We want to sell a tractor-mounted laser weeder to organic vegetable growers and the contractors who work for them. Hand weeding is their biggest bill, and they can't find the people. It has to do three beds in one pass, at 1,790 mm centres, with tops 1.2 m wide standing 100 to 250 mm above the furrow. At 3 km/h it should cope with 80 weeds per square metre. Our agronomist wants 4 J on each growing point, within 3 mm.

It hangs on an ISO 730 category 3 linkage and may weigh 2.7 t at most. Whatever touches the ground stays in the furrows, and customers' tractors have tracks from 1.6 to 1.9 m. It only moves between fields on farm tracks, where the gates are 6 m wide. Power is 400 V three-phase from a generator on the tractor, and we may use 25 kW. Expect dust, rain and 0 to 45 °C. No direct beam may land outside the machine's own width or behind its frame, and the electrics follow EN 60204-1. Lasers wear out, so a grower's mechanic must be able to change one in the yard with hand tools, without stripping the rest.

We'll build 30 a year and I'd like to keep the build cost under €120,000. We're a farm machinery shop: we cut, bend and weld. Our sheets are 3 by 1.5 m and the brake bends 2.5 m. There's no money for moulds or press tools.

# The design

**Eighty weeds a second on each bed**

At 3 km/h the machine moves 0.83 m/s, so a 1.2 m bed brings 1.0 m² and 80 weeds every second. That rate settles how I aim. A gantry that carries a laser 300 mm in 10 ms needs 4 × 0.3 / 0.01² = 12,000 m/s², which is out of the question. Two small mirrors on galvanometers can do it: at 2,200°/s even the full 22° swing takes about 10 ms. Rotor and mirror have an inertia near 2.5 × 10⁻⁷ kg m², so the rated 0.02 N m gives 80,000 rad/s² and reaches full speed in half a millisecond.

For the source I compare fibre lasers with sealed glass carbon dioxide tubes. Twelve fibre sources would take too much of €120,000, so I choose 150 W glass tubes. They are long (1,650 mm) and need water. With a tenth lost in the optics, 4 J takes 4 / 135 = 30 ms. With 10 ms for the jump, a head treats 25 weeds a second. Three heads give 75 a bed, which is too few; four give 100. So there are three modules of four heads, at 300 mm pitch, with the tubes lying along the direction of travel.

A mirror swing of ±11° turns the beam ±22°. From 1,115 mm above the bed that sweeps 900 mm across, so two heads can reach the edge of the bed top. Along the bed the field is about 770 mm, which keeps a weed in reach for 0.9 s.

**Holding 3 mm behind a tractor**

A head that tilts 1 mrad against the bed moves its spot 1.1 mm. Each aiming camera therefore looks through the same mirrors as its laser, by way of a combiner. Tubes, heads and detection cameras share one tray for each bed, a folded 6 mm sheet of 5052 aluminium with ribs 50 mm deep welded beneath. It floats on six rubber mounts.

The scan housings are milled from 6061 blocks, because the galvanometer bores, camera thread and laser port must be true to each other. At 360 a year a casting pattern and its machining fixtures would not pay. The window sits in a turned nozzle that unscrews from below, so cleaning it leaves the head aligned. Filtered air from one blower sweeps the glass.

**A frame that the linkage can lift**

A folding frame would suit public roads, but the gates are 6 m wide, so I keep it rigid: 5.22 m over the end caps, with no hinges to upset the aim. I budget 2,160 kg, or 21.2 kN, and take its centre at the frame's middle, 1.34 m behind the lower pins. Lifted, it puts 21.2 × 1.34 / 0.685 = 41 kN on the top link.

I size the two draw members beside the middle bay to carry that moment alone. At their front holes it is 21.2 × 1.11 = 23.5 kN m, about 130 MPa in 100 × 150 × 6 tube and 265 MPa if a bounce doubles it; S355 yields at 355. The 50 × 150 × 4 tube of the outer members would pass 400 MPa there. Two braces lead the lower links' thrust from the hitch tie to the middle of the draw members, which relieves their front ends.

Nearly all of this is sawn tube and laser-cut plate, welded and painted. The hitch pins are turned from 42CrMo4.

**Two wheels that follow the furrows**

Two trailing wheels carry the rear, about 9 kN between them at rest. I size each leg for 16 kN in a jolt, under the tyre's 18 kN. From this upright load the stub axle sees about 140 MPa, both at the leg and at the inner bearing; side pushes in the furrow come on top, and must be worked out before release together with the notch at the bearing's shoulder. The tyre's middle falls between the two taper roller bearings.

Height could be set by a hydraulic cylinder, but it is set once for a field, so a bought category 2 top link does it by hand. With the arm fully raised the axle stands 664 mm behind the pivot and the link pushes at 264 mm: 16 × 664 / 264 = 40 kN, against its 90. The arm swings 15° each way, which moves the machine 100 mm up or 151 mm down and suits beds from about 50 to 300 mm high. Its brackets are clamped to the rear beam by U-bolts and slide along a slot, for tracks of 1,430 to 2,170 mm. The draw members stop at a trimmer ahead of the beam so that the bolts can pass.

**Keeping the light underneath**

Unchecked, the outermost beams would land 530 mm outboard of their heads. A plate under each outer module cuts them off 90 mm out and 379 mm below the mirror. In the furrow they then land 2,552 mm from the middle, or 2,593 mm with the beam's width added and the machine at its highest. The end caps stand at 2,610 mm. A second plate across each module keeps the beams more than 80 mm inside the frame's rear face.

Firing needs a wheel that turns and a measuring pin in a top link that feels the ground. Stop buttons, doors, covers, leak switches and chiller alarms all open one safety relay, which drops two contactors in series.

**One roof, three bays, and a way to the tubes**

Three separate housings would need six end walls, with cable glands between them, so one enclosure of 2 mm steel covers whatever stands on the deck. A 2.24 m deep roof on 1.5 m wide sheet comes out as three panels of 1,400 mm, and the widest door needs a bend of 2.38 m. Louvres need a turret press with a forming tool, which the brief doesn't list. A firm that has both must be found before release, or the louvres redrawn as bent and welded slats.

Each bay has a chiller. Each tube takes 28 kV × 38 mA = 1,064 W and gives 150 W of light. Four leave about 3.7 kW in the water, and a chiller removes 5. The chillers stand on trestles, which leave 187 mm over the heads for hands. One tube clamp is worked from the rear door and the other from a front opening of 1,040 × 620 mm. The freed tube moves forward, tilts up and leaves over the sill.

The doors lift. An outer one, about 20 kg, needs some 90 N m when open, and its 450 N gas spring gives 450 × 0.246 = 111. Cold and age eat up that margin and a leaking spring would drop the door on someone's head, so one gas spring on every door has a locking sleeve. It tips under the cylinder when the door is fully open, and one hand must press it straight before the other can pull the door down by its strap. A 22 mm cylinder would leave only 1.5 mm beside the stile, too little for a sleeve round it, so the springs have 19 mm cylinders and the sleeve measures 22 mm.

Power and data run in separate ducts and drop to a hub on each tray. Water is shut off and drained behind a hatch, below everything at mains voltage.

**Building it**

The frame is welded, painted and given its wheels first. Trays are built and aligned on the bench, set into their modules, and lifted into the bays from below. Chillers, cabinets, cables and hoses follow. Then the welded enclosure comes down, is bolted on at eight points and gets its wiring, doors and covers. Cameras are calibrated to mirrors last.

**Check against the brief**

- Three beds, 1.2 m tops: met. The outermost heads reach past the edge, to 710 mm or more from a bed's middle, the next ones only just up to it, at 600.
- Bed height and track: met, 50 to 300 mm and 1,430 to 2,170 mm.
- Only the furrows touched: met at work. At tracks of 1.6 to 1.9 m the tyres run 725 to 1,025 mm from the middle, between tops that end at 600 and begin at 1,190. The parking stands, 1.4 m out, would land on the outer beds, so the machine must be parked clear of them.
- 80 weeds per square metre at 3 km/h, with 4 J each: 100 on paper; to be tested.
- Within 3 mm: to be tested. The wheel arms are unsprung, so the mounts and the cameras must deal with the jolts.
- Category 3 linkage: met, with pins of 36.6 and 31.75 mm, a lower span of 965 mm and a mast height of 685 mm.
- Mass: to be weighed. The budget is 2,160 kg, but bracing and seals may bring it near 2,450 kg, with hitch loads 13% higher than those above, or 25% if the skirt takes up the rest of the 2.7 t. At 25% a bounce that doubles the load puts 265 × 1.25 = 331 MPa into the draw members, too near 355, so the relief from the braces must be worked out before the skirt is hung, and so must fatigue at the bushes welded into the front holes. The centre of mass must be found too: the wheels hang behind the frame, and every 100 mm that it lies further back adds 9%, enough to take 331 MPa past yield.
- Gate: met, 5.22 m.
- 25 kW: lasers and chillers take 21.0 kW and the rest about 3.8. That leaves almost no margin; to be measured.
- 0 to 45 °C: to be tested. I estimate that four transistors on each head board would reach 160 °C in 45 °C air on the bare board, against a rating of 150. At about 50 K/W, that rise of 115 K means 2.3 W each. So a finned heat sink of 6 K/W is glued to the board behind them. It warms by 4 × 2.3 × 6 = 55 K, and board and glue add about 2.3 × 10 = 23 K, which makes 123 °C. The air round the boards is warmer than outside and may be so by 27 K, which must be measured with the enclosure shut. Whether the chillers still remove 3.7 kW in such heat is to be tested. In frost the tubes must be drained by hand.
- Dust and rain: missed at the door corners, where about 200 mm² stays open. Both get in there, so foam corner pieces must close it. Their shape has still to be worked out, for the doors' top edges must swing past them. The rest is to be tested.
- Direct beams: missed on uneven ground. On level ground they stay inside, by the figures above. At the sides only 17 mm remain with the machine at its highest, and a sideways tilt of one degree uses that up. No skirt hangs below the modules, and nothing senses a person. A skirt of hinged steel flaps must therefore hang round the frame, down to the furrows at the sides and to the crop at front and rear; it has to fit into the 250 kg left under 2.7 t, and be tried on standing crops. The model that follows still lacks this skirt, the moved stop buttons and lamps and the corner foam, and all three hold up its release.
- EN 60204-1: missed at the rear stop buttons; the full assessment is still to be done. The lockable main switch sits 1.75 m up. The rear stop buttons and lamps sit under the beam, where a standing person sees them only from half a metre away. They must move out to the frame's rear face, clear of the wheel brackets. The skirt would hide the lamps in the modules' sides, so these must move out to the end rails. How the cables of both get round the frame's tubes and past the skirt has still to be worked out.
- Laser change with hand tools: to be tested in the yard; clamps, cocks and openings are laid out for it.
- €120,000: not costed; bought parts and shop hours must be priced before release. Glass tubes, bought top links and wheels, and parts without moulds or press tools serve it. The light bars and the doors' top seals have profiles of their own, though, which would need dies unless stock ones fit.

design.py (build123d, millimetres) builds the pieces and their assembly, and ends with product, the parts list, where each made piece names the folder of its shop programs. Part 1 of 6:

FILE: design.py
"""Tractor-mounted laser weeder: three modules of four laser heads under one enclosure, on a frame with two gauge wheels.

X is forward, Y to the left, Z up from the furrow floor. Sections are (width, height, wall); turned outlines are (radius, z).
"""
import math

from build123d import *


SIDES = (1, -1)  # left, right
COARSE = {3: 0.5, 4: 0.7, 5: 0.8, 6: 1, 8: 1.25, 10: 1.5, 14: 2, 16: 2, 20: 2.5, 24: 3}  # thread pitches
CLEAR = {3: 3.4, 4: 4.5, 5: 5.5, 6: 6.6, 8: 9, 10: 11, 14: 15.5, 20: 22}  # clearance holes
LOOSE = {5: 7, 8: 11, 10: 14}  # clearance holes across bends and welds
ACROSS_FLATS = {5: 8, 6: 10, 8: 13, 10: 16, 14: 21, 20: 30, 24: 36}

# Frame
DECK = 1400  # top of the frame
BEAM, BEAM_L = (100, 150, 6), 5200
REAR_BEAM_X, FRONT_BEAM_X = -1250, 1150
REAR_FACE, FRONT_FACE = REAR_BEAM_X - BEAM[0] / 2, FRONT_BEAM_X + BEAM[0] / 2
BEAM_Z, SOFFIT, BEAM_R = DECK - BEAM[1] / 2, DECK - BEAM[1], 2 * BEAM[2]
RAIL, RAIL_Y = (150, 150, 4), 2495
MEMBER = (50, 150, 4)  # the outer pair; the inner pair, the draw members, have the beams' section
MEMBER_L, MEMBER_X = FRONT_BEAM_X - REAR_BEAM_X - BEAM[0], (FRONT_BEAM_X + REAR_BEAM_X) / 2
BED_PITCH, BED_H, BAY = 1790, 200, 1260
BAYS = (BED_PITCH, 0, -BED_PITCH)
HANGER_Y = (BAY + MEMBER[0]) / 2  # module bolts, from the middle of a bay
HANGER_X = (-900, 0, 900)  # from the middle of a member
MEMBER_Y = (BED_PITCH - HANGER_Y, HANGER_Y, -HANGER_Y, HANGER_Y - BED_PITCH)
DRAW_Y = (BAY + BEAM[0]) / 2
STAY = (40, 60, 4)  # section of the packers and the hitch braces
TRIMMER_X = REAR_FACE + BEAM[0] + STAY[0] + MEMBER[0] / 2  # the draw members end on it, so that the wheel legs' U-bolts slide past them
TRIMMER_L, PACKER_Y, PACKER_L = 2 * MEMBER_Y[0] - MEMBER[0], 360, BEAM[1] - 2 * BEAM_R
BAY_X = (TRIMMER_X + MEMBER[0] / 2, FRONT_FACE - BEAM[0])
BULKHEAD, BAY_LEDGE, BAY_LEDGE_L = (40, 1.5), (30, 3), BAY - 2  # flange and thickness; they back a module's gasket across the rear and the front of its bay
WELD_BUSH_HOLE, WELD_BUSH_HEAD, WELD_BUSH_L, WELD_BUSH_ROOM = 18, 22, 17, 30  # the enclosure is bolted down on their heads
RIVET_NUT_HOLE, RIVET_NUT_HEAD, SMALL_RIVET_NUT_HOLE, SMALL_RIVET_NUT_HEAD, CLINCH_HOLE = 13, 2, 7, 1, 6.4
BEAM_CAP, CAP_HOLE, CAP_HOLE_DROP = (110, 235, 10), 26, 195
DECK_T, SILL_X, SILL_L = 3, (-1220, -980), 2438
SILL_SLOT_Y, SILL_SLOT_X = (400, 1040), -1165  # the U-bolts are set along it to suit the track
FURROW_DECK_W, FURROW_DECK_END, ODOMETER_HOLE_X, EARTH_X = 508, 1114, -450, 920
EARTH_LUG = (16, 34, 1.5)  # width, reach and thickness
CLIP_D, CLIP_AXIS, CLIP_REACH, CLIP_T = 22, 13.3, 19, 1.6  # clips of the supply cable
BEARER = (50, 30, 4)  # channel
TRESTLE_TOP, TRESTLE_FOOT, TRESTLE_SLOPE = DECK + 200, DECK - 15, 60  # cranked bearers hold each chiller up, so that hands reach the heads and rear tube clamps under it
TRESTLE_LEG_L = (TRESTLE_TOP - TRESTLE_FOOT) / math.sin(math.radians(TRESTLE_SLOPE))
TRESTLE_L = BAY - 2 * TRESTLE_LEG_L * math.cos(math.radians(TRESTLE_SLOPE))
GUSSET, GUSSET_Y = (66, 250, 10), 2440

# Three-point hitch, ISO 730 category 3
HITCH_X, HITCH_Z, HITCH_Y, MAST = 1290, 800, 507.5, 685
HITCH_POST, HITCH_TIE = (100, 100, 6), (100, 100, 8)
HITCH_BEAM_X, HITCH_BEAM_L = FRONT_BEAM_X + BEAM[0], BAY + 2 * BEAM[0]  # doubles the front beam between the draw members
HITCH_POST_L = SOFFIT - HITCH_Z - HITCH_TIE[1] / 2
HITCH_BRACE_SLOPE, HEEL_L, HEEL_TAPER = 18, 180, 60  # two braces lead the lower links' thrust to the middle of the draw members
HITCH_BRACE_Y, HEEL_Z = DRAW_Y + (BEAM[0] - STAY[0]) / 2 - BEAM_R, SOFFIT - STAY[1] / 2
HITCH_BRACE_L = (HEEL_Z - HITCH_Z) / math.sin(math.radians(HITCH_BRACE_SLOPE))
HEEL_X = BAY_X[1] - HITCH_BRACE_L * math.cos(math.radians(HITCH_BRACE_SLOPE))
HITCH_PLATE_T, HITCH_GAP, MAST_GAP = 12, 50, 54
LOWER_PIN_D, TOP_PIN_D, LINCH_HOLE, LINCH_Z = 36.6, 31.75, 12, 87
STAND_SLEEVE, STAND_LEG, STAND_L = (80, 80, 4), (70, 70, 4), 1420
STAND_Y, STAND_DROP, STAND_FOOT, STAND_PIN_D, STAND_STOP_D = 1400, 700, (140, 8), 16, 10
STAND_X, STAND_PIN_L, STAND_STOP_L = FRONT_FACE + STAND_SLEEVE[0] / 2, STAND_SLEEVE[0] + 20, STAND_LEG[0] + 20
STAND_HOLE, STAND_PIN_TIP, STAND_HANDLE = 17, 3, (12, 130, 60, 24)  # the handle's rod, span, reach and bends; it meets the sleeve when the raised hole lines up

# Wheel legs
LEG_Y, TRACK = 720, 1800
PIVOT_X, PIVOT_Z, ARM_SLOPE, ARM_SWING = -1395, 1115, 16, 15
AXLE_X, TYRE_D, TYRE_W, RIM_D = -1880, 720, 150, 356
AXLE_Z = TYRE_D / 2
ARM, ARM_NOSE, ARM_CAP_T, LEG_TOE = (80, 140, 5), 45.4, 5, 75
ARM_COS, ARM_TAN = math.cos(math.radians(ARM_SLOPE)), math.tan(math.radians(ARM_SLOPE))
ARM_END_X = AXLE_X - ARM[1] / 2 + ARM_CAP_T
ARM_L = (PIVOT_X - ARM_END_X) / ARM_COS
ARM_DEPTH = ARM[1] / ARM_COS  # measured upright
LEG_L = PIVOT_Z - (PIVOT_X - AXLE_X) * ARM_TAN - ARM_DEPTH / 2 - AXLE_Z
BRACE, BRACE_X, BRACE_Z = (60, 60, 3), -1700, 660
BRACE_L = PIVOT_Z - (PIVOT_X - BRACE_X) * ARM_TAN - ARM_DEPTH / 2 - BRACE_Z
BRACE_TIE_L = BRACE_X - AXLE_X - (BRACE[1] + ARM[1]) / 2
CLAMP_W, CLAMP_FLANGE, CLAMP_T, CLAMP_Z, CLAMP_TIP_Z = 370, 120, 12, (1110, 1440), (1142, 1385)
CLAMP_R, SADDLE_R = 26, 15  # inner bend radii for thick S355
CLAMP_CABLE_Z = 1175
U_BOLT_D, U_BOLT_Y, U_BOLT_SPAN, U_BOLT_L, U_BOLT_R, U_BOLT_THREAD = 20, 125, 174, 155, 30, 50
U_BOLT_BITE = math.sqrt((U_BOLT_R - U_BOLT_D / 2 - BEAM_R) ** 2 - (U_BOLT_R - BEAM_R - (U_BOLT_SPAN - BEAM[1]) / 2) ** 2)
U_BOLT_X = REAR_FACE + BEAM[0] - BEAM_R - U_BOLT_BITE + U_BOLT_R  # its bends bear on the beam's corners, in line with its legs
CHEEK_T, CHEEK_GAP, SADDLE_T, BRACKET_RIB_T = 10, 88, 8, 8
DROOP_STOP = (70, 82, 8)  # meets the nose of the lowered arm
CLAMP_FACE = REAR_FACE - CLAMP_T - PIVOT_X  # from the pivot, like the outlines below
SADDLE = [(CLAMP_FACE, 305), (-30, 305), (-30, 195), (-75, 110)]
CHEEK = [*SADDLE, (-75, -30), (-45, -55), (45, -55), (CLAMP_FACE, -5)]
LUG_T, LUG_GAP, LUG_BASE, LUG_RISE, LUG_R = 10, 52, 80, 55, 32
BALL_W, BALL_BORE, BALL_D, EYE = 51, 25.7, 34, (70, 32)  # the turnbuckle's ends and pins are those of a top link, ISO 730 category 2
LINK_TOP = (SADDLE[1][0] - LUG_RISE, 250)  # from the pivot
LINK_FOOT = (-455, ARM[1] / 2 + LUG_RISE)  # along and across the arm
PIN_D, PIN_HOLE, PIN_HEAD, PIN_PLAY, CIRCLIP_GROOVE = 25.4, 25.8, (36, 6), 1, (23.9, 1.3)
LOAD_PIN_HEAD, LOAD_PIN_TAB = 20, 25  # the upper pin measures the link's thrust: 5 kN or more on the ground at any setting, a pull in the air
PIVOT_D, PIVOT_HOLE, PIVOT_BUSH = 39.95, 40.3, (40, 26, 53, 2)  # the bush's bore, length, flange and wall, to ISO 3547
FLAG_T, FLAG_REACH, FLAG_R = 6, 50, (30, 14)  # keeps the pivot pin from turning
PIVOT_PIN_L, LINK_GRIP = FLAG_T + CHEEK_GAP + 2 * CHEEK_T + 2, LUG_GAP + 2 * LUG_T + PIN_PLAY
BOSS_D, BOSS_L, BOSS_BORE, BOSS_HOLE = 59.8, 83, 44, 60
BARREL_D, BARREL_END_D, BARREL_L, BARREL_TAPER, BARREL_NUT_L = 50, 44, 290, 35, 45
EYE_L, EYE_COLLAR, LINK_THREAD, LINK_PITCH, LINK_TURNS = 170, 6, 36, 3, 11.4  # 40 kN stand on a link when one wheel carries the machine
EYE_NECK, JAM_NUT_H, JAM_NUT_FLATS = 52.5, 12, 50  # screwed right in, barrel and jam nut meet the eyes' necks and stop the raised arm
TOMMY_D, TOMMY_L, TOMMY_KNOB = 12, 240, 18  # short enough to swing past the arm

# Hub and odometer: z runs outward from the middle of the leg
AXLE_HOLE, AXLE_HEAD, AXLE_THREAD, AXLE_PITCH, AXLE_END, AXLE_FILLET = 55, (75, 8), 24, 2, 235, 1.5
BEARINGS, BEARING_Z = ((45, 85, 20.75, 19, 16), (35, 72, 18.25, 17, 15)), (102, 200)  # 30209 and 30207: bore, diameter, width, cone and cup; backs of the cones
AXLE_R, JOURNAL_R, CUP_SEAT_R = AXLE_HOLE / 2 - 0.05, [size[0] / 2 - 0.01 for size in BEARINGS], [size[1] / 2 - 0.025 for size in BEARINGS]
CUP_Z = (BEARING_Z[0] + BEARINGS[0][2], BEARING_Z[1] - BEARINGS[1][2])
AXLE_WASHER_T, CASTLE_NUT, SPLIT_PIN_D, SPLIT_PIN_Z = 4, (27, 19, 34, 5.5), 5, 226.5  # DIN 935: height, hexagon, crown and slots
HUB_Z, HUB_BARREL, HUB_PILOT, HUB_FLANGE_D, HUB_FLANGE_Z = (90, 210), 108, 93.8, 175, (160, 174)  # wheel face 5 x 140, pilot 94
WHEEL_PCD, WHEEL_BOLT, WHEEL_DISC_T = 140, 14, 6
WHEEL_MID = TRACK / 2 - LEG_Y
AXLE_OUTSIDE = [(AXLE_HEAD[0] / 2 - 2, -ARM[0] / 2 - AXLE_HEAD[1]), (AXLE_HEAD[0] / 2, -ARM[0] / 2 - AXLE_HEAD[1] + 2), (AXLE_HEAD[0] / 2, -ARM[0] / 2), (AXLE_R, -ARM[0] / 2),
                (AXLE_R, BEARING_Z[0] - 3), (AXLE_R - 1, BEARING_Z[0]), (JOURNAL_R[0], BEARING_Z[0]), (JOURNAL_R[0], CUP_Z[0] + 5), (JOURNAL_R[1], CUP_Z[1] - 5),
                (JOURNAL_R[1], BEARING_Z[1] - 3), (JOURNAL_R[1] - 1, BEARING_Z[1] - 2),
                (AXLE_THREAD / 2, BEARING_Z[1] - 2), (AXLE_THREAD / 2, AXLE_END - 1.5), (AXLE_THREAD / 2 - 1.5, AXLE_END)]
HUB_OUTSIDE = [(HUB_BARREL / 2 - 1, HUB_Z[0]), (HUB_BARREL / 2, HUB_Z[0] + 1), (HUB_BARREL / 2, HUB_FLANGE_Z[0] - 4), (HUB_BARREL / 2 + 4, HUB_FLANGE_Z[0]), (HUB_FLANGE_D / 2, HUB_FLANGE_Z[0]),
               (HUB_FLANGE_D / 2, HUB_FLANGE_Z[1]), (HUB_PILOT / 2, HUB_FLANGE_Z[1]), (HUB_PILOT / 2, HUB_Z[1] - 1), (HUB_PILOT / 2 - 1, HUB_Z[1])]
HUB_INSIDE = [(CUP_SEAT_R[0] + 0.5, HUB_Z[0]), (CUP_SEAT_R[0], HUB_Z[0] + 1), (CUP_SEAT_R[0], CUP_Z[0]), (38, CUP_Z[0]), (31.5, CUP_Z[0] + 20),
              (31.5, CUP_Z[1]), (CUP_SEAT_R[1], CUP_Z[1]), (CUP_SEAT_R[1], HUB_Z[1] - 1), (CUP_SEAT_R[1] + 0.5, HUB_Z[1])]
HUB_CAP_OUTSIDE = [(35.5, -8), (36.02, -7), (36.02, 0), (40, 0), (40, 30), (12, 45), (5, 45), (5, 64.5), (4.5, 65)]
HUB_CAP_INSIDE = [(32, -8), (32, 27), (0, 27)]
CROSSBAR, CROSSBAR_L, CROSSBAR_Z = (70, 70, 3), 250, 965
CABLE_HOLE, LOOM_HOLE = 20, 30
CROSSBAR_FLANGE, CROSSBAR_BOLTS = (90, 120, 8), [(-22, 18), (22, 18), (0, -55)]
ENCODER_PLATE_Y = ARM[0] / 2 + CROSSBAR_L + CROSSBAR_FLANGE[2]
ENCODER_PLATE_W, ENCODER_PLATE_T, ENCODER_PLATE_Z = 140, 8, (-55, 570, 650)  # foot, shoulder and top, from the axle
ENCODER_COVER, ENCODER_PILOT, ENCODER_PCD, ENCODER_COUPLING = (90, 60, 1.5), 36, 48, (10, 29, 35)
COVER_SCREWS = [(x, z) for x in (-60, 60) for z in (0, 540)]

# Enclosure: z from the deck
HOOD_L, HOOD_W, HOOD_H, HOOD_CHAMFER, SKIN, FOLD_R = 2240, 4900, 990, 300, 2, 4
WALL_X = HOOD_L / 2
ROOF_PANEL_W, ROOF_LIP = 1400, 50  # the roof is three sheets, welded flush
ROOF_EDGE = 1.5 * ROOF_PANEL_W
RIB, HEADER_L, POST_Y = (40, 40, 2), 4240, 1200
REAR_RIB_X, FRONT_RIB_X = -1045, WALL_X - SKIN - RIB[0] / 2
HEADER_Z, BOW_X = HOOD_H - SKIN - RIB[1] / 2, (REAR_RIB_X + FRONT_RIB_X) / 2
BASE_RAIL, BASE_RAIL_L, HOOD_BOLT_X = (80, 6), 4860, (-1007, 1060)
BASE_RAIL_X = (REAR_RIB_X + (BASE_RAIL[0] - RIB[0]) / 2, FRONT_RIB_X - (BASE_RAIL[0] - RIB[0]) / 2)
POST_FOOT = DECK_T + BASE_RAIL[1]
POST_L, BOW_L = HEADER_Z - RIB[1] / 2 - POST_FOOT, FRONT_RIB_X - REAR_RIB_X - RIB[0]
VENT, VENT_H, VENT_X, VENT_PITCH = 280, 45, -140, 1570
SPOUT, SPOUT_Y, VENT_OUTLET = (30, 100, 28), -62, (84, 18)
VENT_COLLAR, VENT_COLLAR_H, VENT_BOW_Y = (200, 2), 36, 170  # the collar stands twice as high as the outlet, and a bow runs beside it
FAN_X, FAN_Z, FAN_D, FAN_BOLTS = 325, 310, 330, 320
GRILLE_RINGS, GRILLE_PITCH, GRILLE_SLOT = 8, 16, 8
ANTENNA_X, ANTENNA_Y, ANTENNA_D, ANTENNA_H = (60, 680), 2300, 130, 110
ANTENNA_POST_D, ANTENNA_POST_L, ANTENNA_THREAD, ANTENNA_THREAD_L = 30, 62, 16, 24
ANTENNA_BACKING = (130, 4)  # spreads a knock on a post
SERVICE, SERVICE_Z, SERVICE_LAP = (1040, 620), 355, 30  # one opening to each bay; an unclamped laser tube is drawn 130 forward, tilted up and taken out over its sill
SERVICE_LOUVRES, SERVICE_HANDLE_Y, MAT_T = (640, 316), 90, 10  # the chillers' air comes in by the covers, through filter mats
INTAKE_MAT_T, MAT_GRIP, MAT_BAR = 15, 25, 8  # a mat lies squeezed under its louvre, on two bars, and is drawn out sideways by the end that stands out
CLINCH_STUD, STUD_HOLE, SERVICE_STUD_Y = (8, 20), 10, 360  # an unscrewed cover hangs on two pins
COVER_GASKET_T = 1.5  # foam; a cover seats on the rivet nuts' heads and squeezes it by a third
STOP_AT, KEY_AT, PANEL_HOLE = (2390, 290), (1080, 350), 22.3  # y and z on the front wall
INLET_AT, INLET_HOLE, INLET_BOLTS, DATA_AT, DATA_HOLE = (900, 150), 72, 85, (-1080, 150), 20.3
MAIN_SWITCH, MAIN_SWITCH_AT, MAIN_SWITCH_PLATE, MAIN_SWITCH_SCREWS = (100, 110, 110), (900, 350), (88, 6), 68  # lockable, 1.75 m over the ground, to EN 60204-1
PENDANT, PENDANT_AT, PENDANT_SOCKET_AT = (150, 70, 60), (1010, 540), (1080, 150)  # the driver's stop and reset; it is stowed here and taken into the cab for work
DOOR_GAP, DOOR_RETURN, DOOR_RELIEF, DOOR_SWING, DOOR_NOTCH_Z = 3, 25, 6.5, 85, 885
DOOR_SILL, HOOD_EARTH_AT = 45, (-BED_PITCH / 2, 120)  # the doors' lower return; y and z of the enclosure's earth stud
LATCH_Z, LATCH_HOLE, LATCH_BARREL, LATCH_CAM, KEEPER = 95, (22.5, 20.2), 48, (45, 19, 4), (10, 16, 77)  # a flush quarter-turn latch in each door
KEEPER_T, KEEPER_RAMP, CAM_NOSE = 3, 15, 8  # only the cam's cranked nose rides the keeper
LATCH_GRIP = DOOR_SILL + KEEPER[0] + CAM_NOSE
THRESHOLD, THRESHOLD_L = (6, 16), 4790  # lets the doors swing over the wheel brackets
JAMB_SEAL_T, JAMB_SEAL_ROOM, JAMB_LAP = 10, 7, 25  # foam on a backing plate behind each jamb; jamb and door squeeze it by 30%
JAMB_BACKING_X = SKIN + JAMB_SEAL_ROOM - WALL_X
THRESHOLD_SEAL, POST_SEAL = (15, 26), (40, 30)  # foam under the doors and behind their meeting edges, squeezed by a quarter
THRESHOLD_X = JAMB_BACKING_X + SKIN + THRESHOLD_SEAL[0]  # it stands behind its seal, so that what runs down a door drips outside both
TOP_SEAL = [(7, 0), (22, 0), (22, 2), (8.5, 2), (2.5, 15), (0.5, 14)]  # rubber on a door's top return; its lip folds under the roof's lip and bears on it from inside
SEAL_TOP = 910  # the upright seals end under the swing of the top returns
MIDDLE_DOOR_W, OUTER_DOOR_TOP = 2 * POST_Y - DOOR_GAP, (POST_Y + DOOR_GAP / 2, ROOF_EDGE - DOOR_GAP)
DOOR_FOOT = DECK_T + THRESHOLD[1] + DOOR_GAP
DOOR_TOP = HOOD_H - ROOF_LIP - DOOR_GAP
HINGE_X, HINGE_Z, OUTER_STILE_Y, STILE_T = -1100, 915, 1875, 8
STILE_L, HINGE_LUG_T, HINGE_HOLE, HINGE_CRANK = 660, 8, 10.3, (-32, -7)  # a lug passes under the open door's top return
STRAP, STRAP_Y, STRAP_Z = (20, 450, 2), {1: 1270, 0: 1130, -1: -1270}, 480  # it hangs to 1.85 m over the ground from an open door
SHOULDER_D, SHOULDER_THREAD, SHOULDER_EYE_R, HINGE_SHOULDER, STRUT_SHOULDER = 10, 8, 14, 10, 25  # shoulder screws to ISO 7379
INTERLOCK_X, INTERLOCK_Y, INTERLOCK_SCREWS, INTERLOCK_GAP = -1045, [y + 150 for y in BAYS], 60, 10
INTERLOCK_H = 86  # its face stands clear of the threshold and of the service openings' sills
COVER_INTERLOCK_X = SKIN + SMALL_RIVET_NUT_HEAD - INTERLOCK_X
STILE_OFFSET = (RIB[0] + STILE_T) / 2  # from the middle of a post
STRUT_TOP, STRUT_FOOT, STRUT_EYE_W = (-1080, 665), (-1098, 200), 24
LOUVRE_PANEL, TOP_LOUVRE_PANEL, LOUVRE_RISE, LOUVRE_T = (330, 310), (430, 180), 15, 1.5
LOUVRE_W, LOUVRE_H, LOUVRE_PITCH, LOUVRE_MARGIN = 16, 10, 19, 20
OUTER_LOUVRES, TOP_LOUVRE_AT, MIDDLE_LOUVRES = [(2065, 370), (1600, 370)], (1638, 720), [(340, 520), (722, 520)]
HANDLE_Y, HANDLE_Z, HANDLE_PITCH = {1: 1530, 0: 0, -1: -1780}, 175, 132

# Modules: y from the middle of a bay
MODULE_W, MODULE_X, MODULE_FLOOR, MODULE_T = 1240, (-1148, 1085), 940, 3
COLLAR_X, COLLAR_W, COLLAR_T = (MODULE_X[0], 1095), 1350, 2  # closes the laser bay from the field, between the frame and the tray
BAY_GASKET, TRAY_SEAL, TRAY_SEAL_X, TRAY_SEAL_W = (25, 40, 3), 15, (-975, 1015), 1120  # foam, squeezed by a third and a quarter
MODULE_H = SOFFIT - RIVET_NUT_HEAD - COLLAR_T - MODULE_FLOOR
MODULE_INSIDE = MODULE_W - 2 * MODULE_T
MODULE_LEDGE, MODULE_SCREW_Y, END_SCREW_Z, HATCH_HANDLE_Z = 36, 594, (50, 260), 115
HATCH_W = 1100  # the sides' rear flanges carry the buttons and lamps beside it
HATCH_SCREW_Y = MODULE_SCREW_Y - (MODULE_W - HATCH_W) / 2
HEAD_X, HEAD_Y, BEAM_SHAFT = -800, (450, 150, -150, -450), (-908, -625)
BEAM_STOP_Y, BEAM_STOP_T = 540, 4  # its edge keeps the outermost beams inside the end rails, down to the furrow floor
REAR_STOP_X, REAR_STOP_SCREW_X = (-1000, BEAM_SHAFT[0]), -955  # its edge keeps every beam 100 inside the frame's rear face, down to the furrow floor
LAMP_X, LAMP_Z, LAMP_DEPTH = -1070, 190, 45  # an emission lamp in each side, low enough to be seen from half a metre beside the frame
REAR_PANEL_Y, REAR_LAMP_Z, REAR_BUTTON_Z = 580, 160, 210  # under the rear beam: a lamp at each corner of a module, and over it a stop button or, in the middle, a sounder
MANIFOLD_X, MANIFOLD_Z = -1070, 110
TRUNK_X, TRUNK_Y = (-870, -820), -600  # flow and return pass the collar here
COLLAR_CABLE_X, COLLAR_DRAIN_Y, DRAIN_HOLE = -1050, 420, 12
LOWER_COVER_X, LOWER_COVER_T, LOWER_SCREW_X = (-160, 1055), 1.5, (-130, 450, 1025)
LIGHT_X, LIGHT_L, LED_L, LED_SCREW_Y = (-1040, -575, -220), 1220, 1140, 555
LIGHT_SECTION = [(-35, 0), (35, 0), (35, 30), (31, 30), (30, 8), (22, 8), (21, 30), (17, 30), (16, 8), (8, 8), (7, 14),
                 (-7, 14), (-8, 8), (-16, 8), (-17, 30), (-21, 30), (-22, 8), (-30, 8), (-31, 30), (-35, 30)]
MOUNT_D, MOUNT_H, MOUNT_STUD = 40, 30, 23
TRAY_Z, TRAY_T, TRAY_X, TRAY_W, TRAY_RIM = 1265, 6, (-980, 1020), 1160, 32  # top face; a spanner on the tube clamps' nuts swings over the rim
TRAY_MOUNT_X, TRAY_MOUNT_Y, TRAY_CABLE_X, TRAY_CABLE_Y, TRAY_EARTH_X = (-600, 130, 800), 330, -340, (20, -20), 730
TRAY_RIB_H, TRAY_RIB_X, TRAY_RIB_Y = 50, (-880, 950), [y + 55 for y in HEAD_Y]  # a rib under each tube ties it to its head
CROSS_RIB_X, CROSS_RIB_L, RIB_SLOT, RIB_SNIPE = (-630, 100, 770), 1060, 6.3, 20  # they are halved into the ribs, beside the mounts
STOOL_ACCESS = 24  # the mounts stand on stools, and a socket reaches their nuts through the bearers
CAMERA_X, CAMERA_Y, CAMERA_HOLE, CAMERA_SCREWS = -400, 300, 46, 70

# Scan head: from the tray's top face under the second mirror
BEAM_H, MIRROR_GAP, MIRROR_SWING, MIRROR_W = 50, 16, 11, 21  # at full swing a mirror shows 11.7 to the 10 mm beam
TUBE_Y = MIRROR_GAP + 1  # the combiner shifts the beam by 1 mm, onto the first mirror's axis
HOUSING_X, HOUSING_Y, HOUSING_Z = (-52, 86), (-34, 36), (22, 102)
POCKET_X, POCKET_Z, POCKET_FLOOR, POCKET_R = (-22, 75), (30, 72), -22, 10.5
GALVO_D, GALVO_BORE, GALVO_SCREWS, MIRROR_REACH, MIRROR_T = 21.96, 22, 38, 52, 1.5
GALVO_BORE_DEPTH, GALVO_CAP, MIRROR_ROOT, M3_DEPTH, M5_DEPTH = 33, 16, 36, 7, 10
AIMING_CAMERA_L, DETECTION_CAMERA_H = 62, 50
EXIT_D, EXIT_DEPTH, TRAY_PORT, LEAD_IN = 55, 14, 88, 0.5
HEAD_SCREWS = [(50, 0), (-46, 19), (-46, -19)]
COMBINER_X, COMBINER, COMBINER_HOLDER, COMBINER_SCREWS = 45, (25.4, 2), (32, 8, 38), 22
COMBINER_SEAT, COMBINER_BORE = 25.6, 22
C_MOUNT, COUPLER_THREAD, COUPLER_RELIEF = (25.4, 0.794), (24, 1.5), (21.8, 3)  # the camera's thread is 1"-32
LID_T, LID_SCREWS, STANDOFF_H = 3, (124, 66), 10
REBATE, LID_GASKET_T = (4, 2), 3  # width and depth round the chamber; the lid seats on metal and squeezes the foam by a third
BOARD, BOARD_PLUGS = (134, 76, 1.6), {"bus": (52, -10), "laser": (52, 18), "first": (-17, -28), "second": (-54, 12)}
HEAT_SINK, HEAT_SINK_AT = (75, 44, 25), (-3, 8)  # between the plugs; the four hot transistors lie behind it, on the board's inner face
WINDOW, WINDOW_SEAT = (63.5, 3), (64.5, 17.4)
SEAT_D, AIR_PORT, GALLERY_D, GALLERY_Z = 116, (9.73, 0.907), 86, (11, 19)  # the port is G1/8
AIR_PORT_Z, AIR_PORT_DEPTH, AIR_FITTING_L = sum(GALLERY_Z) / 2, 16, 24
NOZZLE_THREAD, NOZZLE_PILOT, NOZZLE_FOOT, SPANNER_HOLES = (85, 1.5), 76, 5, (78, 3, 3.5)  # it unscrews from below with its window, and the head stays put
JETS, JET_D, JET_Z, JET_TILT, JET_L = 8, 2.5, 14.2, 8, 10  # air sweeps the underside of the window from all sides
SEAT_OUTSIDE = [(SEAT_D / 2 - 0.5, 0), (SEAT_D / 2, 0.5), (SEAT_D / 2, HOUSING_Z[0] - 0.5), (SEAT_D / 2 - 0.5, HOUSING_Z[0])]
SEAT_INSIDE = [(NOZZLE_THREAD[0] / 2 + LEAD_IN, 0), (NOZZLE_THREAD[0] / 2, LEAD_IN), (NOZZLE_THREAD[0] / 2, GALLERY_Z[1]), (NOZZLE_PILOT / 2 + LEAD_IN, GALLERY_Z[1]),
               (NOZZLE_PILOT / 2, GALLERY_Z[1] + LEAD_IN), (NOZZLE_PILOT / 2, HOUSING_Z[0])]
NOZZLE_OUTSIDE = [(NOZZLE_THREAD[0] / 2 - 1, NOZZLE_FOOT), (NOZZLE_THREAD[0] / 2, NOZZLE_FOOT + 1), (NOZZLE_THREAD[0] / 2, GALLERY_Z[0]), (NOZZLE_THREAD[0] / 2 - 1, GALLERY_Z[0] + 1),
                  (NOZZLE_PILOT / 2 - 0.05, GALLERY_Z[0] + 1), (NOZZLE_PILOT / 2 - 0.05, HOUSING_Z[0] - LEAD_IN), (NOZZLE_PILOT / 2 - 0.05 - LEAD_IN, HOUSING_Z[0])]
NOZZLE_INSIDE = [(36.5, NOZZLE_FOOT), (29.5, 16.4), (29.5, WINDOW_SEAT[1]), (WINDOW_SEAT[0] / 2, WINDOW_SEAT[1]), (WINDOW_SEAT[0] / 2, HOUSING_Z[0])]
LENS, LENS_Z, NECK_SEAL, NECK_SEAL_Z = (20, 2.5), 15, (54, 8), (18, 42)  # a foam sleeve keeps dust out and leaves the tube's neck free
COUPLER_OUTSIDE = [(11, -10), (12, -9), (12, 0), (29, 0), (29, 43.5), (28.5, 44)]
COUPLER_INSIDE = [(8, -10), (8, LENS_Z), (LENS[0] / 2 + 0.1, LENS_Z), (LENS[0] / 2 + 0.1, NECK_SEAL_Z[0]), (26, NECK_SEAL_Z[0]), (26, 43), (27, 44)]
TUBE_X, TUBE_L, TUBE_D, TUBE_NECK = HEAD_X + HOUSING_X[1] + 20, 1650, 80, (40, 70)  # x of the outlet
TUBE_BARB, TUBE_POLE, LINER_L = 40, 60, 30  # barbs and poles from the tube's ends
RETURN_Y = [y - math.copysign(125, y) for y in HEAD_Y]  # the return hoses go down through the tray between the heads
FLOW_Y = (58, 44, -44, -58)  # the flow hoses run forward under the bearers, between the inner heads' beams
LINER, TUBE_CLAMP_X = (90, 5.5), (-570, 640)  # one clamp is worked from the door and one from the service opening, both clear of the supplies
TUBE_CLAMP, TUBE_CLAMP_BORE, TUBE_CLAMP_R = (144, 25, 3), 89.5, 6  # length, width and thickness; the halves meet when the liner is squeezed by an eighth
TUBE_STUDS, TUBE_STUD_HOLE = 124, 12  # nuts on two bolts set a clamp's height and wide holes its side, 2 mm each way, to centre the beam
SUPPLY_X, SUPPLY_Y = (-80, 340), 300  # all mains boxes stand amid the tray, 400 or more from a water joint
AIR_MANIFOLD_X, HUB_X, LEAK_SWITCH_X = 140, 380, 850

# Bought boxes: length, width, height; two screws through the ears at the ends
EAR, EAR_T = 16, 3
LASER_SUPPLY, MODULE_HUB, MANIFOLD = (280, 150, 70), (260, 150, 60), (260, 110, 35)
AIR_MANIFOLD, AIR_MANIFOLD_PITCH, LEAK_SWITCH = (130, 30, 30), 24, (60, 40, 25)
TRUNK_BARB, BRANCH_BARB, AIR_BARB, AIR_TUBE = 16, 9, 19, 10  # coolant hoses 16 x 22 and 8 x 12, air hose 19 x 25, push-in air tube 10
VALVE_PORT, VALVE_L, TRUNK_BARB_L = (20.96, 1.814), 55, 25  # the port is G1/2
MANIFOLD_PITCH, BARB_H, FLOW_PORT, FLOW_SWITCH = (50, 40), 18, (13.16, 1.337), (26, 26, 30)  # each tube's return has a switch in a G1/4 port
TERMINAL_RAIL, BREAKER, CONTACTOR, SAFETY_RELAY, DC_SUPPLY = (300, 50, 60), (95, 72, 75), (95, 55, 110), (100, 23, 115), (225, 124, 41)
BRANCH_BREAKERS, NETWORK_UNIT, COMPUTER, TILT_SENSOR = (300, 85, 75), (300, 50, 110), (280, 95, 200), (60, 45, 25)
WARNING_TIMER, MOTION_MONITOR = (90, 18, 65), (100, 45, 115)

# Equipment on the deck
CHILLER, CHILLER_X, CHILLER_FEET, CHILLER_PORT_Z = (600, 700, 600), -670, (500, 750), 70
CHILLER_Z = TRESTLE_TOP + MOUNT_H
OUTLET, OUTLET_SCREWS, PLENUM, PLENUM_SEAL, PLENUM_NOTCH = (580, 150), (620, 110), (980, 330, 1.5), (20, 10), (18, 46)  # condenser air, led to the louvres
OUTLET_Z, PLENUM_RISE = (MIDDLE_LOUVRES[0][1] + OUTER_LOUVRES[0][1]) / 2, (MIDDLE_LOUVRES[0][1] - OUTER_LOUVRES[0][1]) / 2
CHILLER_BACK, CHILLER_OUTLET_Z = CHILLER_X - CHILLER[0] / 2, DECK + OUTLET_Z - CHILLER_Z
PLENUM_DEPTH = CHILLER_BACK + WALL_X - SKIN - 0.75 * PLENUM_SEAL[1]  # its edge sinks a quarter into the foam on the door
CABINET, CABINET_X, CABINET_LIP, CABINET_FEET = (300, 400, 830), -760, 30, (350, 290)
CABINET_Z = DECK + DECK_T + MOUNT_H + 4
CABINET_BASE, PANEL_X, PANEL_Z, PANEL_T, CABINET_EARTH_X = (400, 410, 4), 110, (150, 790), 5, -110
BREAKER_PLATE_X, BREAKER_PLATE_Z, BREAKER_NOSE, BREAKER_PLAY = -80, (250, 485), (45, 20), 3  # the breakers' noses stand through the cover, which hides their terminals
CABINET_SCREWS = [(s * 184, z) for s in SIDES for z in (-380, 0, 380)]
FILTER, FILTER_HOLE, FILTER_X, FILTER_Z, FILTER_FAN_DEPTH = 255, 224, -18, (695, 135), 107  # fan high in the left wall, filter low in the right
ENTRY, ENTRY_Z, ENTRY_PITCH, ENTRY_WAYS, ENTRY_ROW = (330, 60), 60, 20, 15, 24  # two rows of ways
BLOWER_X, BLOWER_SCREWS, BLOWER_AXIS = 600, (330, 200), 140
BLOWER_NOSE, BLOWER_PORT, SPLITTER_L, SPLITTER_PITCH = 160, (41.91, 2.309), 60, 32  # the port is G1 1/4
DUCT, DUCT_L, DUCT_X = (100, 40, 3), 3900, (-280, -160)  # power, data

UP, DOWN, AHEAD, ASTERN, LEFT, RIGHT = (0, 0, 1), (0, 0, -1), (1, 0, 0), (-1, 0, 0), (0, 1, 0), (0, -1, 0)
STANDING = (Align.CENTER, Align.CENTER, Align.MIN)
HANGING = (Align.CENTER, Align.CENTER, Align.MAX)


# Features that many pieces share; each works on the part that is being built.

def facing(point, way, x_dir=None):
    """The place at point whose z axis looks the given way."""
    return Location(Plane(point, x_dir=x_dir, z_dir=way))


def corners(length, width):
    return [(i * length / 2, j * width / 2) for i in SIDES for j in SIDES]


def circle_of(diameter, count, start=0):
    turns = [math.radians(start + 360 * k / count) for k in range(count)]
    return [(diameter / 2 * math.cos(a), diameter / 2 * math.sin(a)) for a in turns]


def middle(span):
    return (span[0] + span[1]) / 2


def extent(span):
    return span[1] - span[0]


def block(xs, ys, zs, mode=Mode.ADD):
    with Locations((middle(xs), middle(ys), middle(zs))):
        Box(abs(extent(xs)), abs(extent(ys)), abs(extent(zs)), mode=mode)


def studs(d, length, points, way=UP, mode=Mode.ADD):
    with Locations(*[facing(point, way) for point in points]):
        Cylinder(d / 2, length, align=STANDING, mode=mode)


def holes(d, depth, points, way=UP):
    studs(d, depth, points, way, Mode.SUBTRACT)


def blind_threads(d, depth, points, way):
    """Tapped holes, drilled three pitches deeper than their thread."""
    holes(d, depth, points, way)
    holes(d - COARSE[d], depth + 3 * COARSE[d], points, way)


def hexagon(flats, z0, z1, mode=Mode.ADD):
    with BuildSketch(Plane.XY.offset(z0)) as outline:
        RegularPolygon(flats / 2, 6, major_radius=False)
    extrude(outline.sketch, amount=z1 - z0, mode=mode)


def turned(outside, inside=None):
    """A body of revolution about z between two outlines that both run upward."""
    inside = inside or [(0, outside[0][1]), (0, outside[-1][1])]
    with BuildSketch(Plane.XZ) as half:
        Polygon(*outside, *inside[::-1], align=None)
    revolve(half.sketch, axis=Axis.Z)


def groove(root, width, z):
    """A groove round the z axis, from z upward."""
    with BuildSketch(Plane.XY.offset(z)) as ring:
        Circle(root)
        Circle(root / 2, mode=Mode.SUBTRACT)
    extrude(ring.sketch, amount=width, mode=Mode.SUBTRACT)


def saw_ends(start, end, start_bevel, end_bevel):
    """Two cuts across the x axis; a bevel leans the cut toward +x at the top."""
    for x, bevel, keep in ((start, start_bevel, Keep.TOP), (end, end_bevel, Keep.BOTTOM)):
        split(bisect_by=Plane((x, 0, 0), z_dir=(1, 0, -math.tan(math.radians(bevel)))), keep=keep)


def box_tube(section, start, end, start_bevel=0, end_bevel=0):
    """Hollow section along x."""
    w, h, wall = section
    with BuildSketch(Plane.YZ.offset(start - h)) as ring:
        RectangleRounded(w, h, 2 * wall)
        RectangleRounded(w - 2 * wall, h - 2 * wall, wall, mode=Mode.SUBTRACT)
    extrude(ring.sketch, amount=end - start + 2 * h)
    saw_ends(start, end, start_bevel, end_bevel)


def channel(section, length):
    """Channel along x, its back on z = 0 and its legs up."""
    w, h, wall = section
    Box(length, w, h, align=STANDING)
    block((-length / 2, length / 2), (wall - w / 2, w / 2 - wall), (wall, h), Mode.SUBTRACT)


def folded(plane, points, t, span, radius=None):
    """Sheet of thickness t on the left of a line through points, bent at each of them, over span along the plane's normal."""
    line = [Vector(*point) for point in points]
    lefts = [Vector(a.Y - b.Y, b.X - a.X).normalized() for a, b in zip(line, line[1:])]
    mitres = [lefts[0], *[(a + b) / (1 + a.dot(b)) for a, b in zip(lefts, lefts[1:])], lefts[-1]]
    other = [point + mitre * t for point, mitre in zip(line, mitres)]
    with BuildSketch(plane.offset(min(span))) as section:
        Polygon(*line, *other[::-1], align=None)
        for k in range(1, len(line) - 1):
            inner, outer = (other[k], line[k]) if lefts[k - 1].cross(lefts[k]).Z > 0 else (line[k], other[k])
            fillet(section.vertices().sort_by_distance(inner)[0], radius or t)
            fillet(section.vertices().sort_by_distance(outer)[0], (radius or t) + t)
    extrude(section.sketch, amount=abs(extent(span)), dir=plane.z_dir)


def about(length):
    return -length / 2, length / 2


def pan(length, width, height, t, radius):
    """A sheet with its top face at height and four flanges folded down to z = 0."""
    relief = 2 * (radius + t + 0.5)
    for plane, a, b in ((Plane.XZ, length, width), (Plane.YZ, width, length)):
        folded(plane, [(a / 2, 0), (a / 2, height), (-a / 2, height), (-a / 2, 0)], t, about(b - relief), radius)


def u_rod(d, span, reach, radius):
    """Round rod bent to a U: its back lies on the z axis and its legs point astern."""
    with BuildLine() as path:
        FilletPolyline((-reach, 0, span / 2), (0, 0, span / 2), (0, 0, -span / 2), (-reach, 0, -span / 2), radius=radius)
    with BuildSketch(Plane((-reach, 0, span / 2), z_dir=AHEAD)) as rod:
        Circle(d / 2)
    sweep(rod.sketch, path=path.line)


def hood_line(inset):
    """Knee and shoulder of the enclosure's left chamfer as (y, z), inset from its outer face."""
    slip = inset * math.tan(math.radians(22.5))
    return (HOOD_W / 2 - inset, HOOD_H - HOOD_CHAMFER - slip), (HOOD_W / 2 - HOOD_CHAMFER - slip, HOOD_H - inset)


# Frame

def make_frame_beam():
    with BuildPart() as beam:
        box_tube(BEAM, *about(BEAM_L))
        holes(8, BEAM[2], [(s * (BEAM_L / 2 - 60), 0, -BEAM[1] / 2) for s in SIDES])  # drains
    return beam.part


def make_hitch_beam():
    with BuildPart() as beam:
        box_tube(BEAM, *about(HITCH_BEAM_L))
    return beam.part


DRAW_ENDS = [x - MEMBER_X for x in BAY_X]


def make_draw_member():
    rows = about(2 * (DRAW_Y - HANGER_Y))  # drilled for either hand; the spare holes vent and drain it
    with BuildPart() as member:
        box_tube(BEAM, *DRAW_ENDS)
        holes(RIVET_NUT_HOLE, BEAM[2], [(x, y, -BEAM[1] / 2) for x in HANGER_X for y in rows])
        holes(WELD_BUSH_HOLE, BEAM[2], [(x - MEMBER_X, y, BEAM[1] / 2) for x in HOOD_BOLT_X for y in rows], DOWN)
    return member.part


def make_trimmer():
    with BuildPart() as trimmer:
        box_tube(MEMBER, *about(TRIMMER_L))
        holes(8, MEMBER[2], [(x, 0, -MEMBER[1] / 2) for x in about(BED_PITCH)])  # drains
    return trimmer.part


def make_packer():
    with BuildPart() as packer:
        box_tube(STAY, *about(PACKER_L))
    return packer.part


def make_bay_bulkhead():
    flange, t = BULKHEAD
    with BuildPart() as bulkhead:
        folded(Plane.XZ, [(-flange, 0), (0, 0), (0, BEAM[1])], t, about(BAY))
    return bulkhead.part


def make_bay_ledge():
    leg, t = BAY_LEDGE
    with BuildPart() as ledge:
        block(about(BAY_LEDGE_L), (0, leg), (0, t))
        block(about(BAY_LEDGE_L), (0, t), (0, leg))
    return ledge.part


WELD_BUSH_OUTSIDE = [(WELD_BUSH_HOLE / 2 - 1, -WELD_BUSH_L), (WELD_BUSH_HOLE / 2 - 0.1, 1 - WELD_BUSH_L), (WELD_BUSH_HOLE / 2 - 0.1, 0), (WELD_BUSH_HEAD / 2, 0), (WELD_BUSH_HEAD / 2, DECK_T)]


def make_weld_bush():
    with BuildPart() as bush:
        turned(WELD_BUSH_OUTSIDE)
        holes(10, WELD_BUSH_L + DECK_T, [(0, 0, -WELD_BUSH_L)])
    return bush.part


def make_end_rail():
    with BuildPart() as rail:
        box_tube(RAIL, *about(MEMBER_L))
        holes(RIVET_NUT_HOLE, RAIL[2], [(x, BED_PITCH + HANGER_Y - RAIL_Y, -RAIL[1] / 2) for x in HANGER_X])
    return rail.part


def make_frame_member():
    with BuildPart() as member:
        box_tube(MEMBER, *about(MEMBER_L))
        holes(RIVET_NUT_HOLE, MEMBER[2], [(x, 0, -MEMBER[1] / 2) for x in HANGER_X])
        holes(WELD_BUSH_HOLE, MEMBER[2], [(x - MEMBER_X, 0, MEMBER[1] / 2) for x in HOOD_BOLT_X], DOWN)
    return member.part


def make_beam_cap():
    w, h, t = BEAM_CAP
    with BuildPart() as cap:
        with BuildSketch(Plane.XZ):
            RectangleRounded(w, h, 14, align=(Align.CENTER, Align.MAX))
            with Locations((0, -CAP_HOLE_DROP)):
                Circle(CAP_HOLE / 2, mode=Mode.SUBTRACT)  # lashing eye
        extrude(amount=t / 2, both=True)
    return cap.part


def make_gusset():
    w, h, t = GUSSET
    with BuildPart() as gusset:
        with BuildSketch(Plane.XZ):
            Polygon((0, 0), (w, 0), (w, 20), (12, h), (0, h), align=None)
        extrude(amount=t / 2, both=True)
    return gusset.part


def make_sill():
    with BuildPart() as sill:
        block(SILL_X, (0, SILL_L), about(DECK_T))
        block((SILL_X[0], SILL_SLOT_X), SILL_SLOT_Y, about(DECK_T), Mode.SUBTRACT)
        holes(WELD_BUSH_ROOM, DECK_T, [(HOOD_BOLT_X[0], y, -DECK_T / 2) for y in MEMBER_Y[:2]])
    return sill.part


def make_door_threshold():
    with BuildPart() as threshold:
        Box(THRESHOLD[0], THRESHOLD_L, THRESHOLD[1], align=STANDING)
    return threshold.part


def make_threshold_seal():
    with BuildPart() as seal:
        Box(THRESHOLD_SEAL[0], THRESHOLD_L, THRESHOLD_SEAL[1], align=STANDING)
    return seal.part


DECK_NUTS = [(x, 0) for x in DUCT_X] + [(BLOWER_X + x, y) for x, y in corners(*BLOWER_SCREWS)]


def make_furrow_deck():
    with BuildPart() as deck:
        block((SILL_X[1], FURROW_DECK_END), about(FURROW_DECK_W), (0, DECK_T))
        holes(WELD_BUSH_ROOM, DECK_T, [(HOOD_BOLT_X[1], s * (BED_PITCH / 2 - HANGER_Y), 0) for s in SIDES])
        for s in SIDES:  # open to the edge, round the weld bushes
            block([HOOD_BOLT_X[1] + x for x in about(WELD_BUSH_ROOM)], (s * (BED_PITCH / 2 - HANGER_Y), s * FURROW_DECK_W), (0, DECK_T), Mode.SUBTRACT)
        holes(CLEAR[8], DECK_T, [(CABINET_X + x, y, 0) for x, y in corners(*CABINET_FEET)] + [(EARTH_X, 0, 0)])
        holes(LOOM_HOLE, DECK_T, [(ODOMETER_HOLE_X, 0, 0)])
        holes(CLINCH_HOLE, DECK_T, [(x, y, 0) for x, y in DECK_NUTS])
    return deck.part


def make_chiller_bearer():
    with BuildPart() as bearer:
        channel(BEARER, BAY)
        saw_ends(*about(TRESTLE_L), TRESTLE_SLOPE / 2, -TRESTLE_SLOPE / 2)
        holes(CLEAR[8], BEARER[2], [(s * CHILLER_FEET[1] / 2, 0, 0) for s in SIDES])
    return bearer.part


def make_trestle_leg():
    with BuildPart() as leg:
        channel(BEARER, BAY)
        saw_ends(0, TRESTLE_LEG_L, TRESTLE_SLOPE / 2, TRESTLE_SLOPE)
    return leg.part


def make_hitch_post():
    with BuildPart() as post:
        box_tube(HITCH_POST, 0, HITCH_POST_L)
    return post.part


def make_hitch_tie():
    with BuildPart() as tie:
        box_tube(HITCH_TIE, *about(HITCH_BEAM_L))
        holes(8, HITCH_TIE[2], [(s * HITCH_Y, 0, HITCH_TIE[1] / 2) for s in SIDES], DOWN)  # they vent and drain the posts
    return tie.part


def make_hitch_brace():
    with BuildPart() as brace:
        box_tube(STAY, 0, HITCH_BRACE_L, HITCH_BRACE_SLOPE, HITCH_BRACE_SLOPE / 2)
        holes(8, STAY[2], [(20, 0, -STAY[1] / 2)])  # drain
    return brace.part

def make_brace_heel():
    with BuildPart() as heel:
        box_tube(STAY, 0, HEEL_L, -HITCH_BRACE_SLOPE / 2, HEEL_TAPER)
    return heel.part


def make_hitch_plate():
    reach = FRONT_FACE - HITCH_X
    with BuildPart() as plate:
        with BuildSketch(Plane.XZ) as outline:
            Polygon((reach, -48), (55, -48), (55, 48), (reach + 15, 200), (reach, 200), align=None)
            fillet(outline.vertices().group_by(Axis.X)[-1], 45)
            Circle(LOWER_PIN_D / 2 + 0.3, mode=Mode.SUBTRACT)
        extrude(amount=HITCH_PLATE_T / 2, both=True)
    return plate.part


def make_mast_plate():
    face, heel, deck = FRONT_FACE + BEAM[0] - HITCH_X, WALL_X + 35 - HITCH_X, DECK - HITCH_Z - MAST
    with BuildPart() as plate:
        with BuildSketch(Plane.XZ) as outline:
            Polygon((heel, deck), (face, deck), (face, deck - 110), (face + 20, deck - 110), (50, -40), (50, 58), (heel, 10), align=None)
            fillet(outline.vertices().group_by(Axis.X)[-1], 42)
            Circle(TOP_PIN_D / 2 + 0.3, mode=Mode.SUBTRACT)
        extrude(amount=HITCH_PLATE_T / 2, both=True)
    return plate.part


def hitch_pin_outline(d):
    return [(23, -12), (24, -11), (24, 0), (d / 2, 0), (d / 2, LINCH_Z + 13), (d / 2 - 4, LINCH_Z + 21)]


def make_hitch_pin(d):
    with BuildPart() as pin:
        turned(hitch_pin_outline(d))
        holes(LINCH_HOLE, d, [(d / 2, 0, LINCH_Z)], ASTERN)
    return pin.part


def make_lower_hitch_pin():
    return make_hitch_pin(LOWER_PIN_D)


def make_top_hitch_pin():
    return make_hitch_pin(TOP_PIN_D)


def make_stand_sleeve():
    with BuildPart() as sleeve:
        box_tube(STAND_SLEEVE, *about(BEAM[1]))
        holes(STAND_PIN_D + 0.25, STAND_SLEEVE[0], [(0, -STAND_SLEEVE[0] / 2, 0)], LEFT)
    return sleeve.part


def make_stand_leg():
    lowered = BEAM_Z - STAND_FOOT[1]
    raised = lowered - STAND_DROP - (STAND_HOLE - STAND_PIN_D) / 2  # it hangs on the pin
    with BuildPart() as leg:
        box_tube(STAND_LEG, 0, STAND_L)
        holes(STAND_HOLE, STAND_LEG[0], [(x, -STAND_LEG[0] / 2, 0) for x in (lowered, raised)], LEFT)
        holes(STAND_STOP_D, STAND_LEG[0], [(DECK - STAND_FOOT[1] + STAND_STOP_D / 2, -STAND_LEG[0] / 2, 0)], LEFT)
    return leg.part


def make_stand_foot():
    with BuildPart() as foot:
        with BuildSketch():
            RectangleRounded(STAND_FOOT[0], STAND_FOOT[0], 20)
            Circle(6, mode=Mode.SUBTRACT)  # drain
        extrude(amount=STAND_FOOT[1])
    return foot.part


def make_stand_handle():
    with BuildPart() as handle:
        u_rod(*STAND_HANDLE)
    return handle.part


# Wheel legs

def make_clamp_channel():
    low, high = (z - BEAM_Z for z in CLAMP_Z)
    root = -CLAMP_R - CLAMP_T - 2
    with BuildPart() as clamp:
        folded(Plane.XY, [(-CLAMP_FLANGE, -CLAMP_W / 2), (0, -CLAMP_W / 2), (0, CLAMP_W / 2), (-CLAMP_FLANGE, CLAMP_W / 2)], CLAMP_T, (low, high), CLAMP_R)
        with BuildSketch(Plane.XZ):  # the flanges taper
            Polygon((0, low), (0, high), (root, high), (-CLAMP_FLANGE, CLAMP_TIP_Z[1] - BEAM_Z), (-CLAMP_FLANGE, CLAMP_TIP_Z[0] - BEAM_Z), (root, low), align=None)
        extrude(amount=CLAMP_W, both=True, mode=Mode.INTERSECT)
        holes(CLEAR[U_BOLT_D], CLAMP_T, [(0, y, z) for y, z in corners(2 * U_BOLT_Y, U_BOLT_SPAN)], ASTERN)
        holes(LOOM_HOLE, CLAMP_T, [(0, 0, CLAMP_CABLE_Z - BEAM_Z)], ASTERN)  # odometer cable
    return clamp.part


def make_bracket_cheek():
    with BuildPart() as cheek:
        with BuildSketch(Plane.XZ) as outline:
            Polygon(*CHEEK, align=None)
            fillet(outline.vertices().filter_by_position(Axis.X, -100, 50), 14)
            Circle(PIVOT_HOLE / 2, mode=Mode.SUBTRACT)
        extrude(amount=CHEEK_T / 2, both=True)
        holes(8, CHEEK_T, [(0, -CHEEK_T / 2, FLAG_REACH)], LEFT)
    return cheek.part


def make_bracket_rib():
    depth, near, far = CLAMP_FLANGE - CLAMP_T, CHEEK_GAP / 2 + CHEEK_T, CLAMP_W / 2 - CLAMP_T
    with BuildPart() as rib:
        with BuildSketch():
            Polygon((0, near), (0, far - CLAMP_R), (-CLAMP_R, far), (-depth, far), (-depth, near), align=None)
        extrude(amount=BRACKET_RIB_T / 2, both=True)
    return rib.part


def make_droop_stop():
    w, h, t = DROOP_STOP
    with BuildPart() as stop:
        with BuildSketch(Plane.YZ):
            RectangleRounded(w, h, 6)
        extrude(amount=-t)
    return stop.part


SADDLE_PORT = Vector(middle([x for x, _ in SADDLE[2:]]), -22, middle([z for _, z in SADDLE[2:]]))
SADDLE_NORMAL = Vector(SADDLE[3][1] - SADDLE[2][1], 0, SADDLE[2][0] - SADDLE[3][0]).normalized()


def make_bracket_saddle():
    with BuildPart() as saddle:
        folded(Plane.XZ, SADDLE, SADDLE_T, about(CHEEK_GAP), SADDLE_R)
        holes(CABLE_HOLE, SADDLE_T, [SADDLE_PORT], -SADDLE_NORMAL)
    return saddle.part


def make_link_lug():
    with BuildPart() as lug:
        with BuildSketch(Plane.XZ):
            Polygon((-LUG_BASE / 2, -LUG_RISE), (LUG_BASE / 2, -LUG_RISE), (LUG_R, 0), (-LUG_R, 0), align=None)
            Circle(LUG_R)
            Circle(PIN_HOLE / 2, mode=Mode.SUBTRACT)
        extrude(amount=LUG_T / 2, both=True)
        holes(5, LUG_T, [(0, -LUG_T / 2, -LOAD_PIN_TAB)], LEFT)  # for a load pin's tab
    return lug.part


def make_left_wheel_arm():
    port = Vector(AXLE_X - PIVOT_X, ARM[0] / 2, CROSSBAR_Z - PIVOT_Z).rotate(Axis.Y, ARM_SLOPE)
    with BuildPart() as arm:
        box_tube(ARM, -ARM_L, ARM_NOSE, start_bevel=ARM_SLOPE)
        holes(BOSS_HOLE, ARM[0], [(0, -ARM[0] / 2, 0)], LEFT)
        holes(CABLE_HOLE, ARM[2], [port], RIGHT)  # into the crossbar
    return arm.part


def make_right_wheel_arm():
    with BuildPart() as arm:
        mirror(make_left_wheel_arm(), about=Plane.XZ)
    return arm.part


def make_arm_cap():
    with BuildPart() as cap:
        with BuildSketch(Plane.YZ):
            RectangleRounded(ARM[0], round(ARM_DEPTH) - 2, 2 * ARM[2])
        extrude(amount=-ARM_CAP_T)
    return cap.part


def make_wheel_leg():
    with BuildPart() as leg:
        box_tube(ARM, -LEG_TOE, LEG_L, end_bevel=-ARM_SLOPE)
        holes(AXLE_HOLE, ARM[0], [(0, -ARM[0] / 2, 0)], LEFT)
    return leg.part


def make_brace_post():
    with BuildPart() as post:
        box_tube(BRACE, 0, BRACE_L, end_bevel=-ARM_SLOPE)
    return post.part


def make_brace_tie():
    with BuildPart() as tie:
        box_tube(BRACE, 0, BRACE_TIE_L)
        holes(8, BRACE[2], [(BRACE_TIE_L / 2, 0, -BRACE[1] / 2)])  # drain
    return tie.part


BOSS_OUTSIDE = [(BOSS_D / 2 - 1, -BOSS_L / 2), (BOSS_D / 2, 1 - BOSS_L / 2), (BOSS_D / 2, BOSS_L / 2 - 1), (BOSS_D / 2 - 1, BOSS_L / 2)]
BOSS_INSIDE = [(BOSS_BORE / 2 + 1, -BOSS_L / 2), (BOSS_BORE / 2, 1 - BOSS_L / 2), (BOSS_BORE / 2, BOSS_L / 2 - 1), (BOSS_BORE / 2 + 1, BOSS_L / 2)]


def make_pivot_boss():
    with BuildPart() as boss:
        turned(BOSS_OUTSIDE, BOSS_INSIDE)
    return boss.part


LINK_PIN_OUTSIDE = [(PIN_HEAD[0] / 2 - 1.5, -PIN_HEAD[1]), (PIN_HEAD[0] / 2, 1.5 - PIN_HEAD[1]), (PIN_HEAD[0] / 2, 0), (PIN_D / 2, 0),
                    (PIN_D / 2, LINK_GRIP + 5), (PIN_D / 2 - 1, LINK_GRIP + 7)]
PIVOT_PIN_OUTSIDE = [(PIVOT_D / 2 - 2.5, 0), (PIVOT_D / 2, 2.5), (PIVOT_D / 2, PIVOT_PIN_L - 2), (PIVOT_D / 2 - 1, PIVOT_PIN_L)]


def make_link_pin():
    with BuildPart() as pin:
        turned(LINK_PIN_OUTSIDE)
        groove(*CIRCLIP_GROOVE, LINK_GRIP)  # to DIN 471
    return pin.part


def make_pivot_pin():
    with BuildPart() as pin:
        turned(PIVOT_PIN_OUTSIDE)
    return pin.part


def make_pin_flag():
    with BuildPart() as flag:
        with BuildSketch():
            Circle(FLAG_R[0])
            Polygon((0, -FLAG_R[1]), (FLAG_REACH, -FLAG_R[1]), (FLAG_REACH, FLAG_R[1]), (0, FLAG_R[1]), align=None)
            with Locations((FLAG_REACH, 0)):
                Circle(FLAG_R[1])
        extrude(amount=FLAG_T)
        holes(PIVOT_HOLE, FLAG_T, [(0, 0, 0)])
        holes(CLEAR[8], FLAG_T, [(FLAG_REACH, 0, 0)])
    return flag.part


def make_u_bolt():
    with BuildPart() as bolt:
        u_rod(U_BOLT_D, U_BOLT_SPAN, U_BOLT_L, U_BOLT_R)
    return bolt.part


def make_stub_axle():
    with BuildPart() as axle:
        turned(AXLE_OUTSIDE)
        fillet(axle.edges().filter_by(GeomType.CIRCLE).sort_by_distance((0, JOURNAL_R[0], BEARING_Z[0]))[0], AXLE_FILLET)
        holes(SPLIT_PIN_D, AXLE_THREAD, [(0, AXLE_THREAD / 2, SPLIT_PIN_Z)], RIGHT)
    return axle.part


def make_wheel_hub():
    with BuildPart() as hub:
        turned(HUB_OUTSIDE, HUB_INSIDE)
        holes(WHEEL_BOLT, extent(HUB_FLANGE_Z), [(x, y, HUB_FLANGE_Z[0]) for x, y in circle_of(WHEEL_PCD, 5)])
    return hub.part
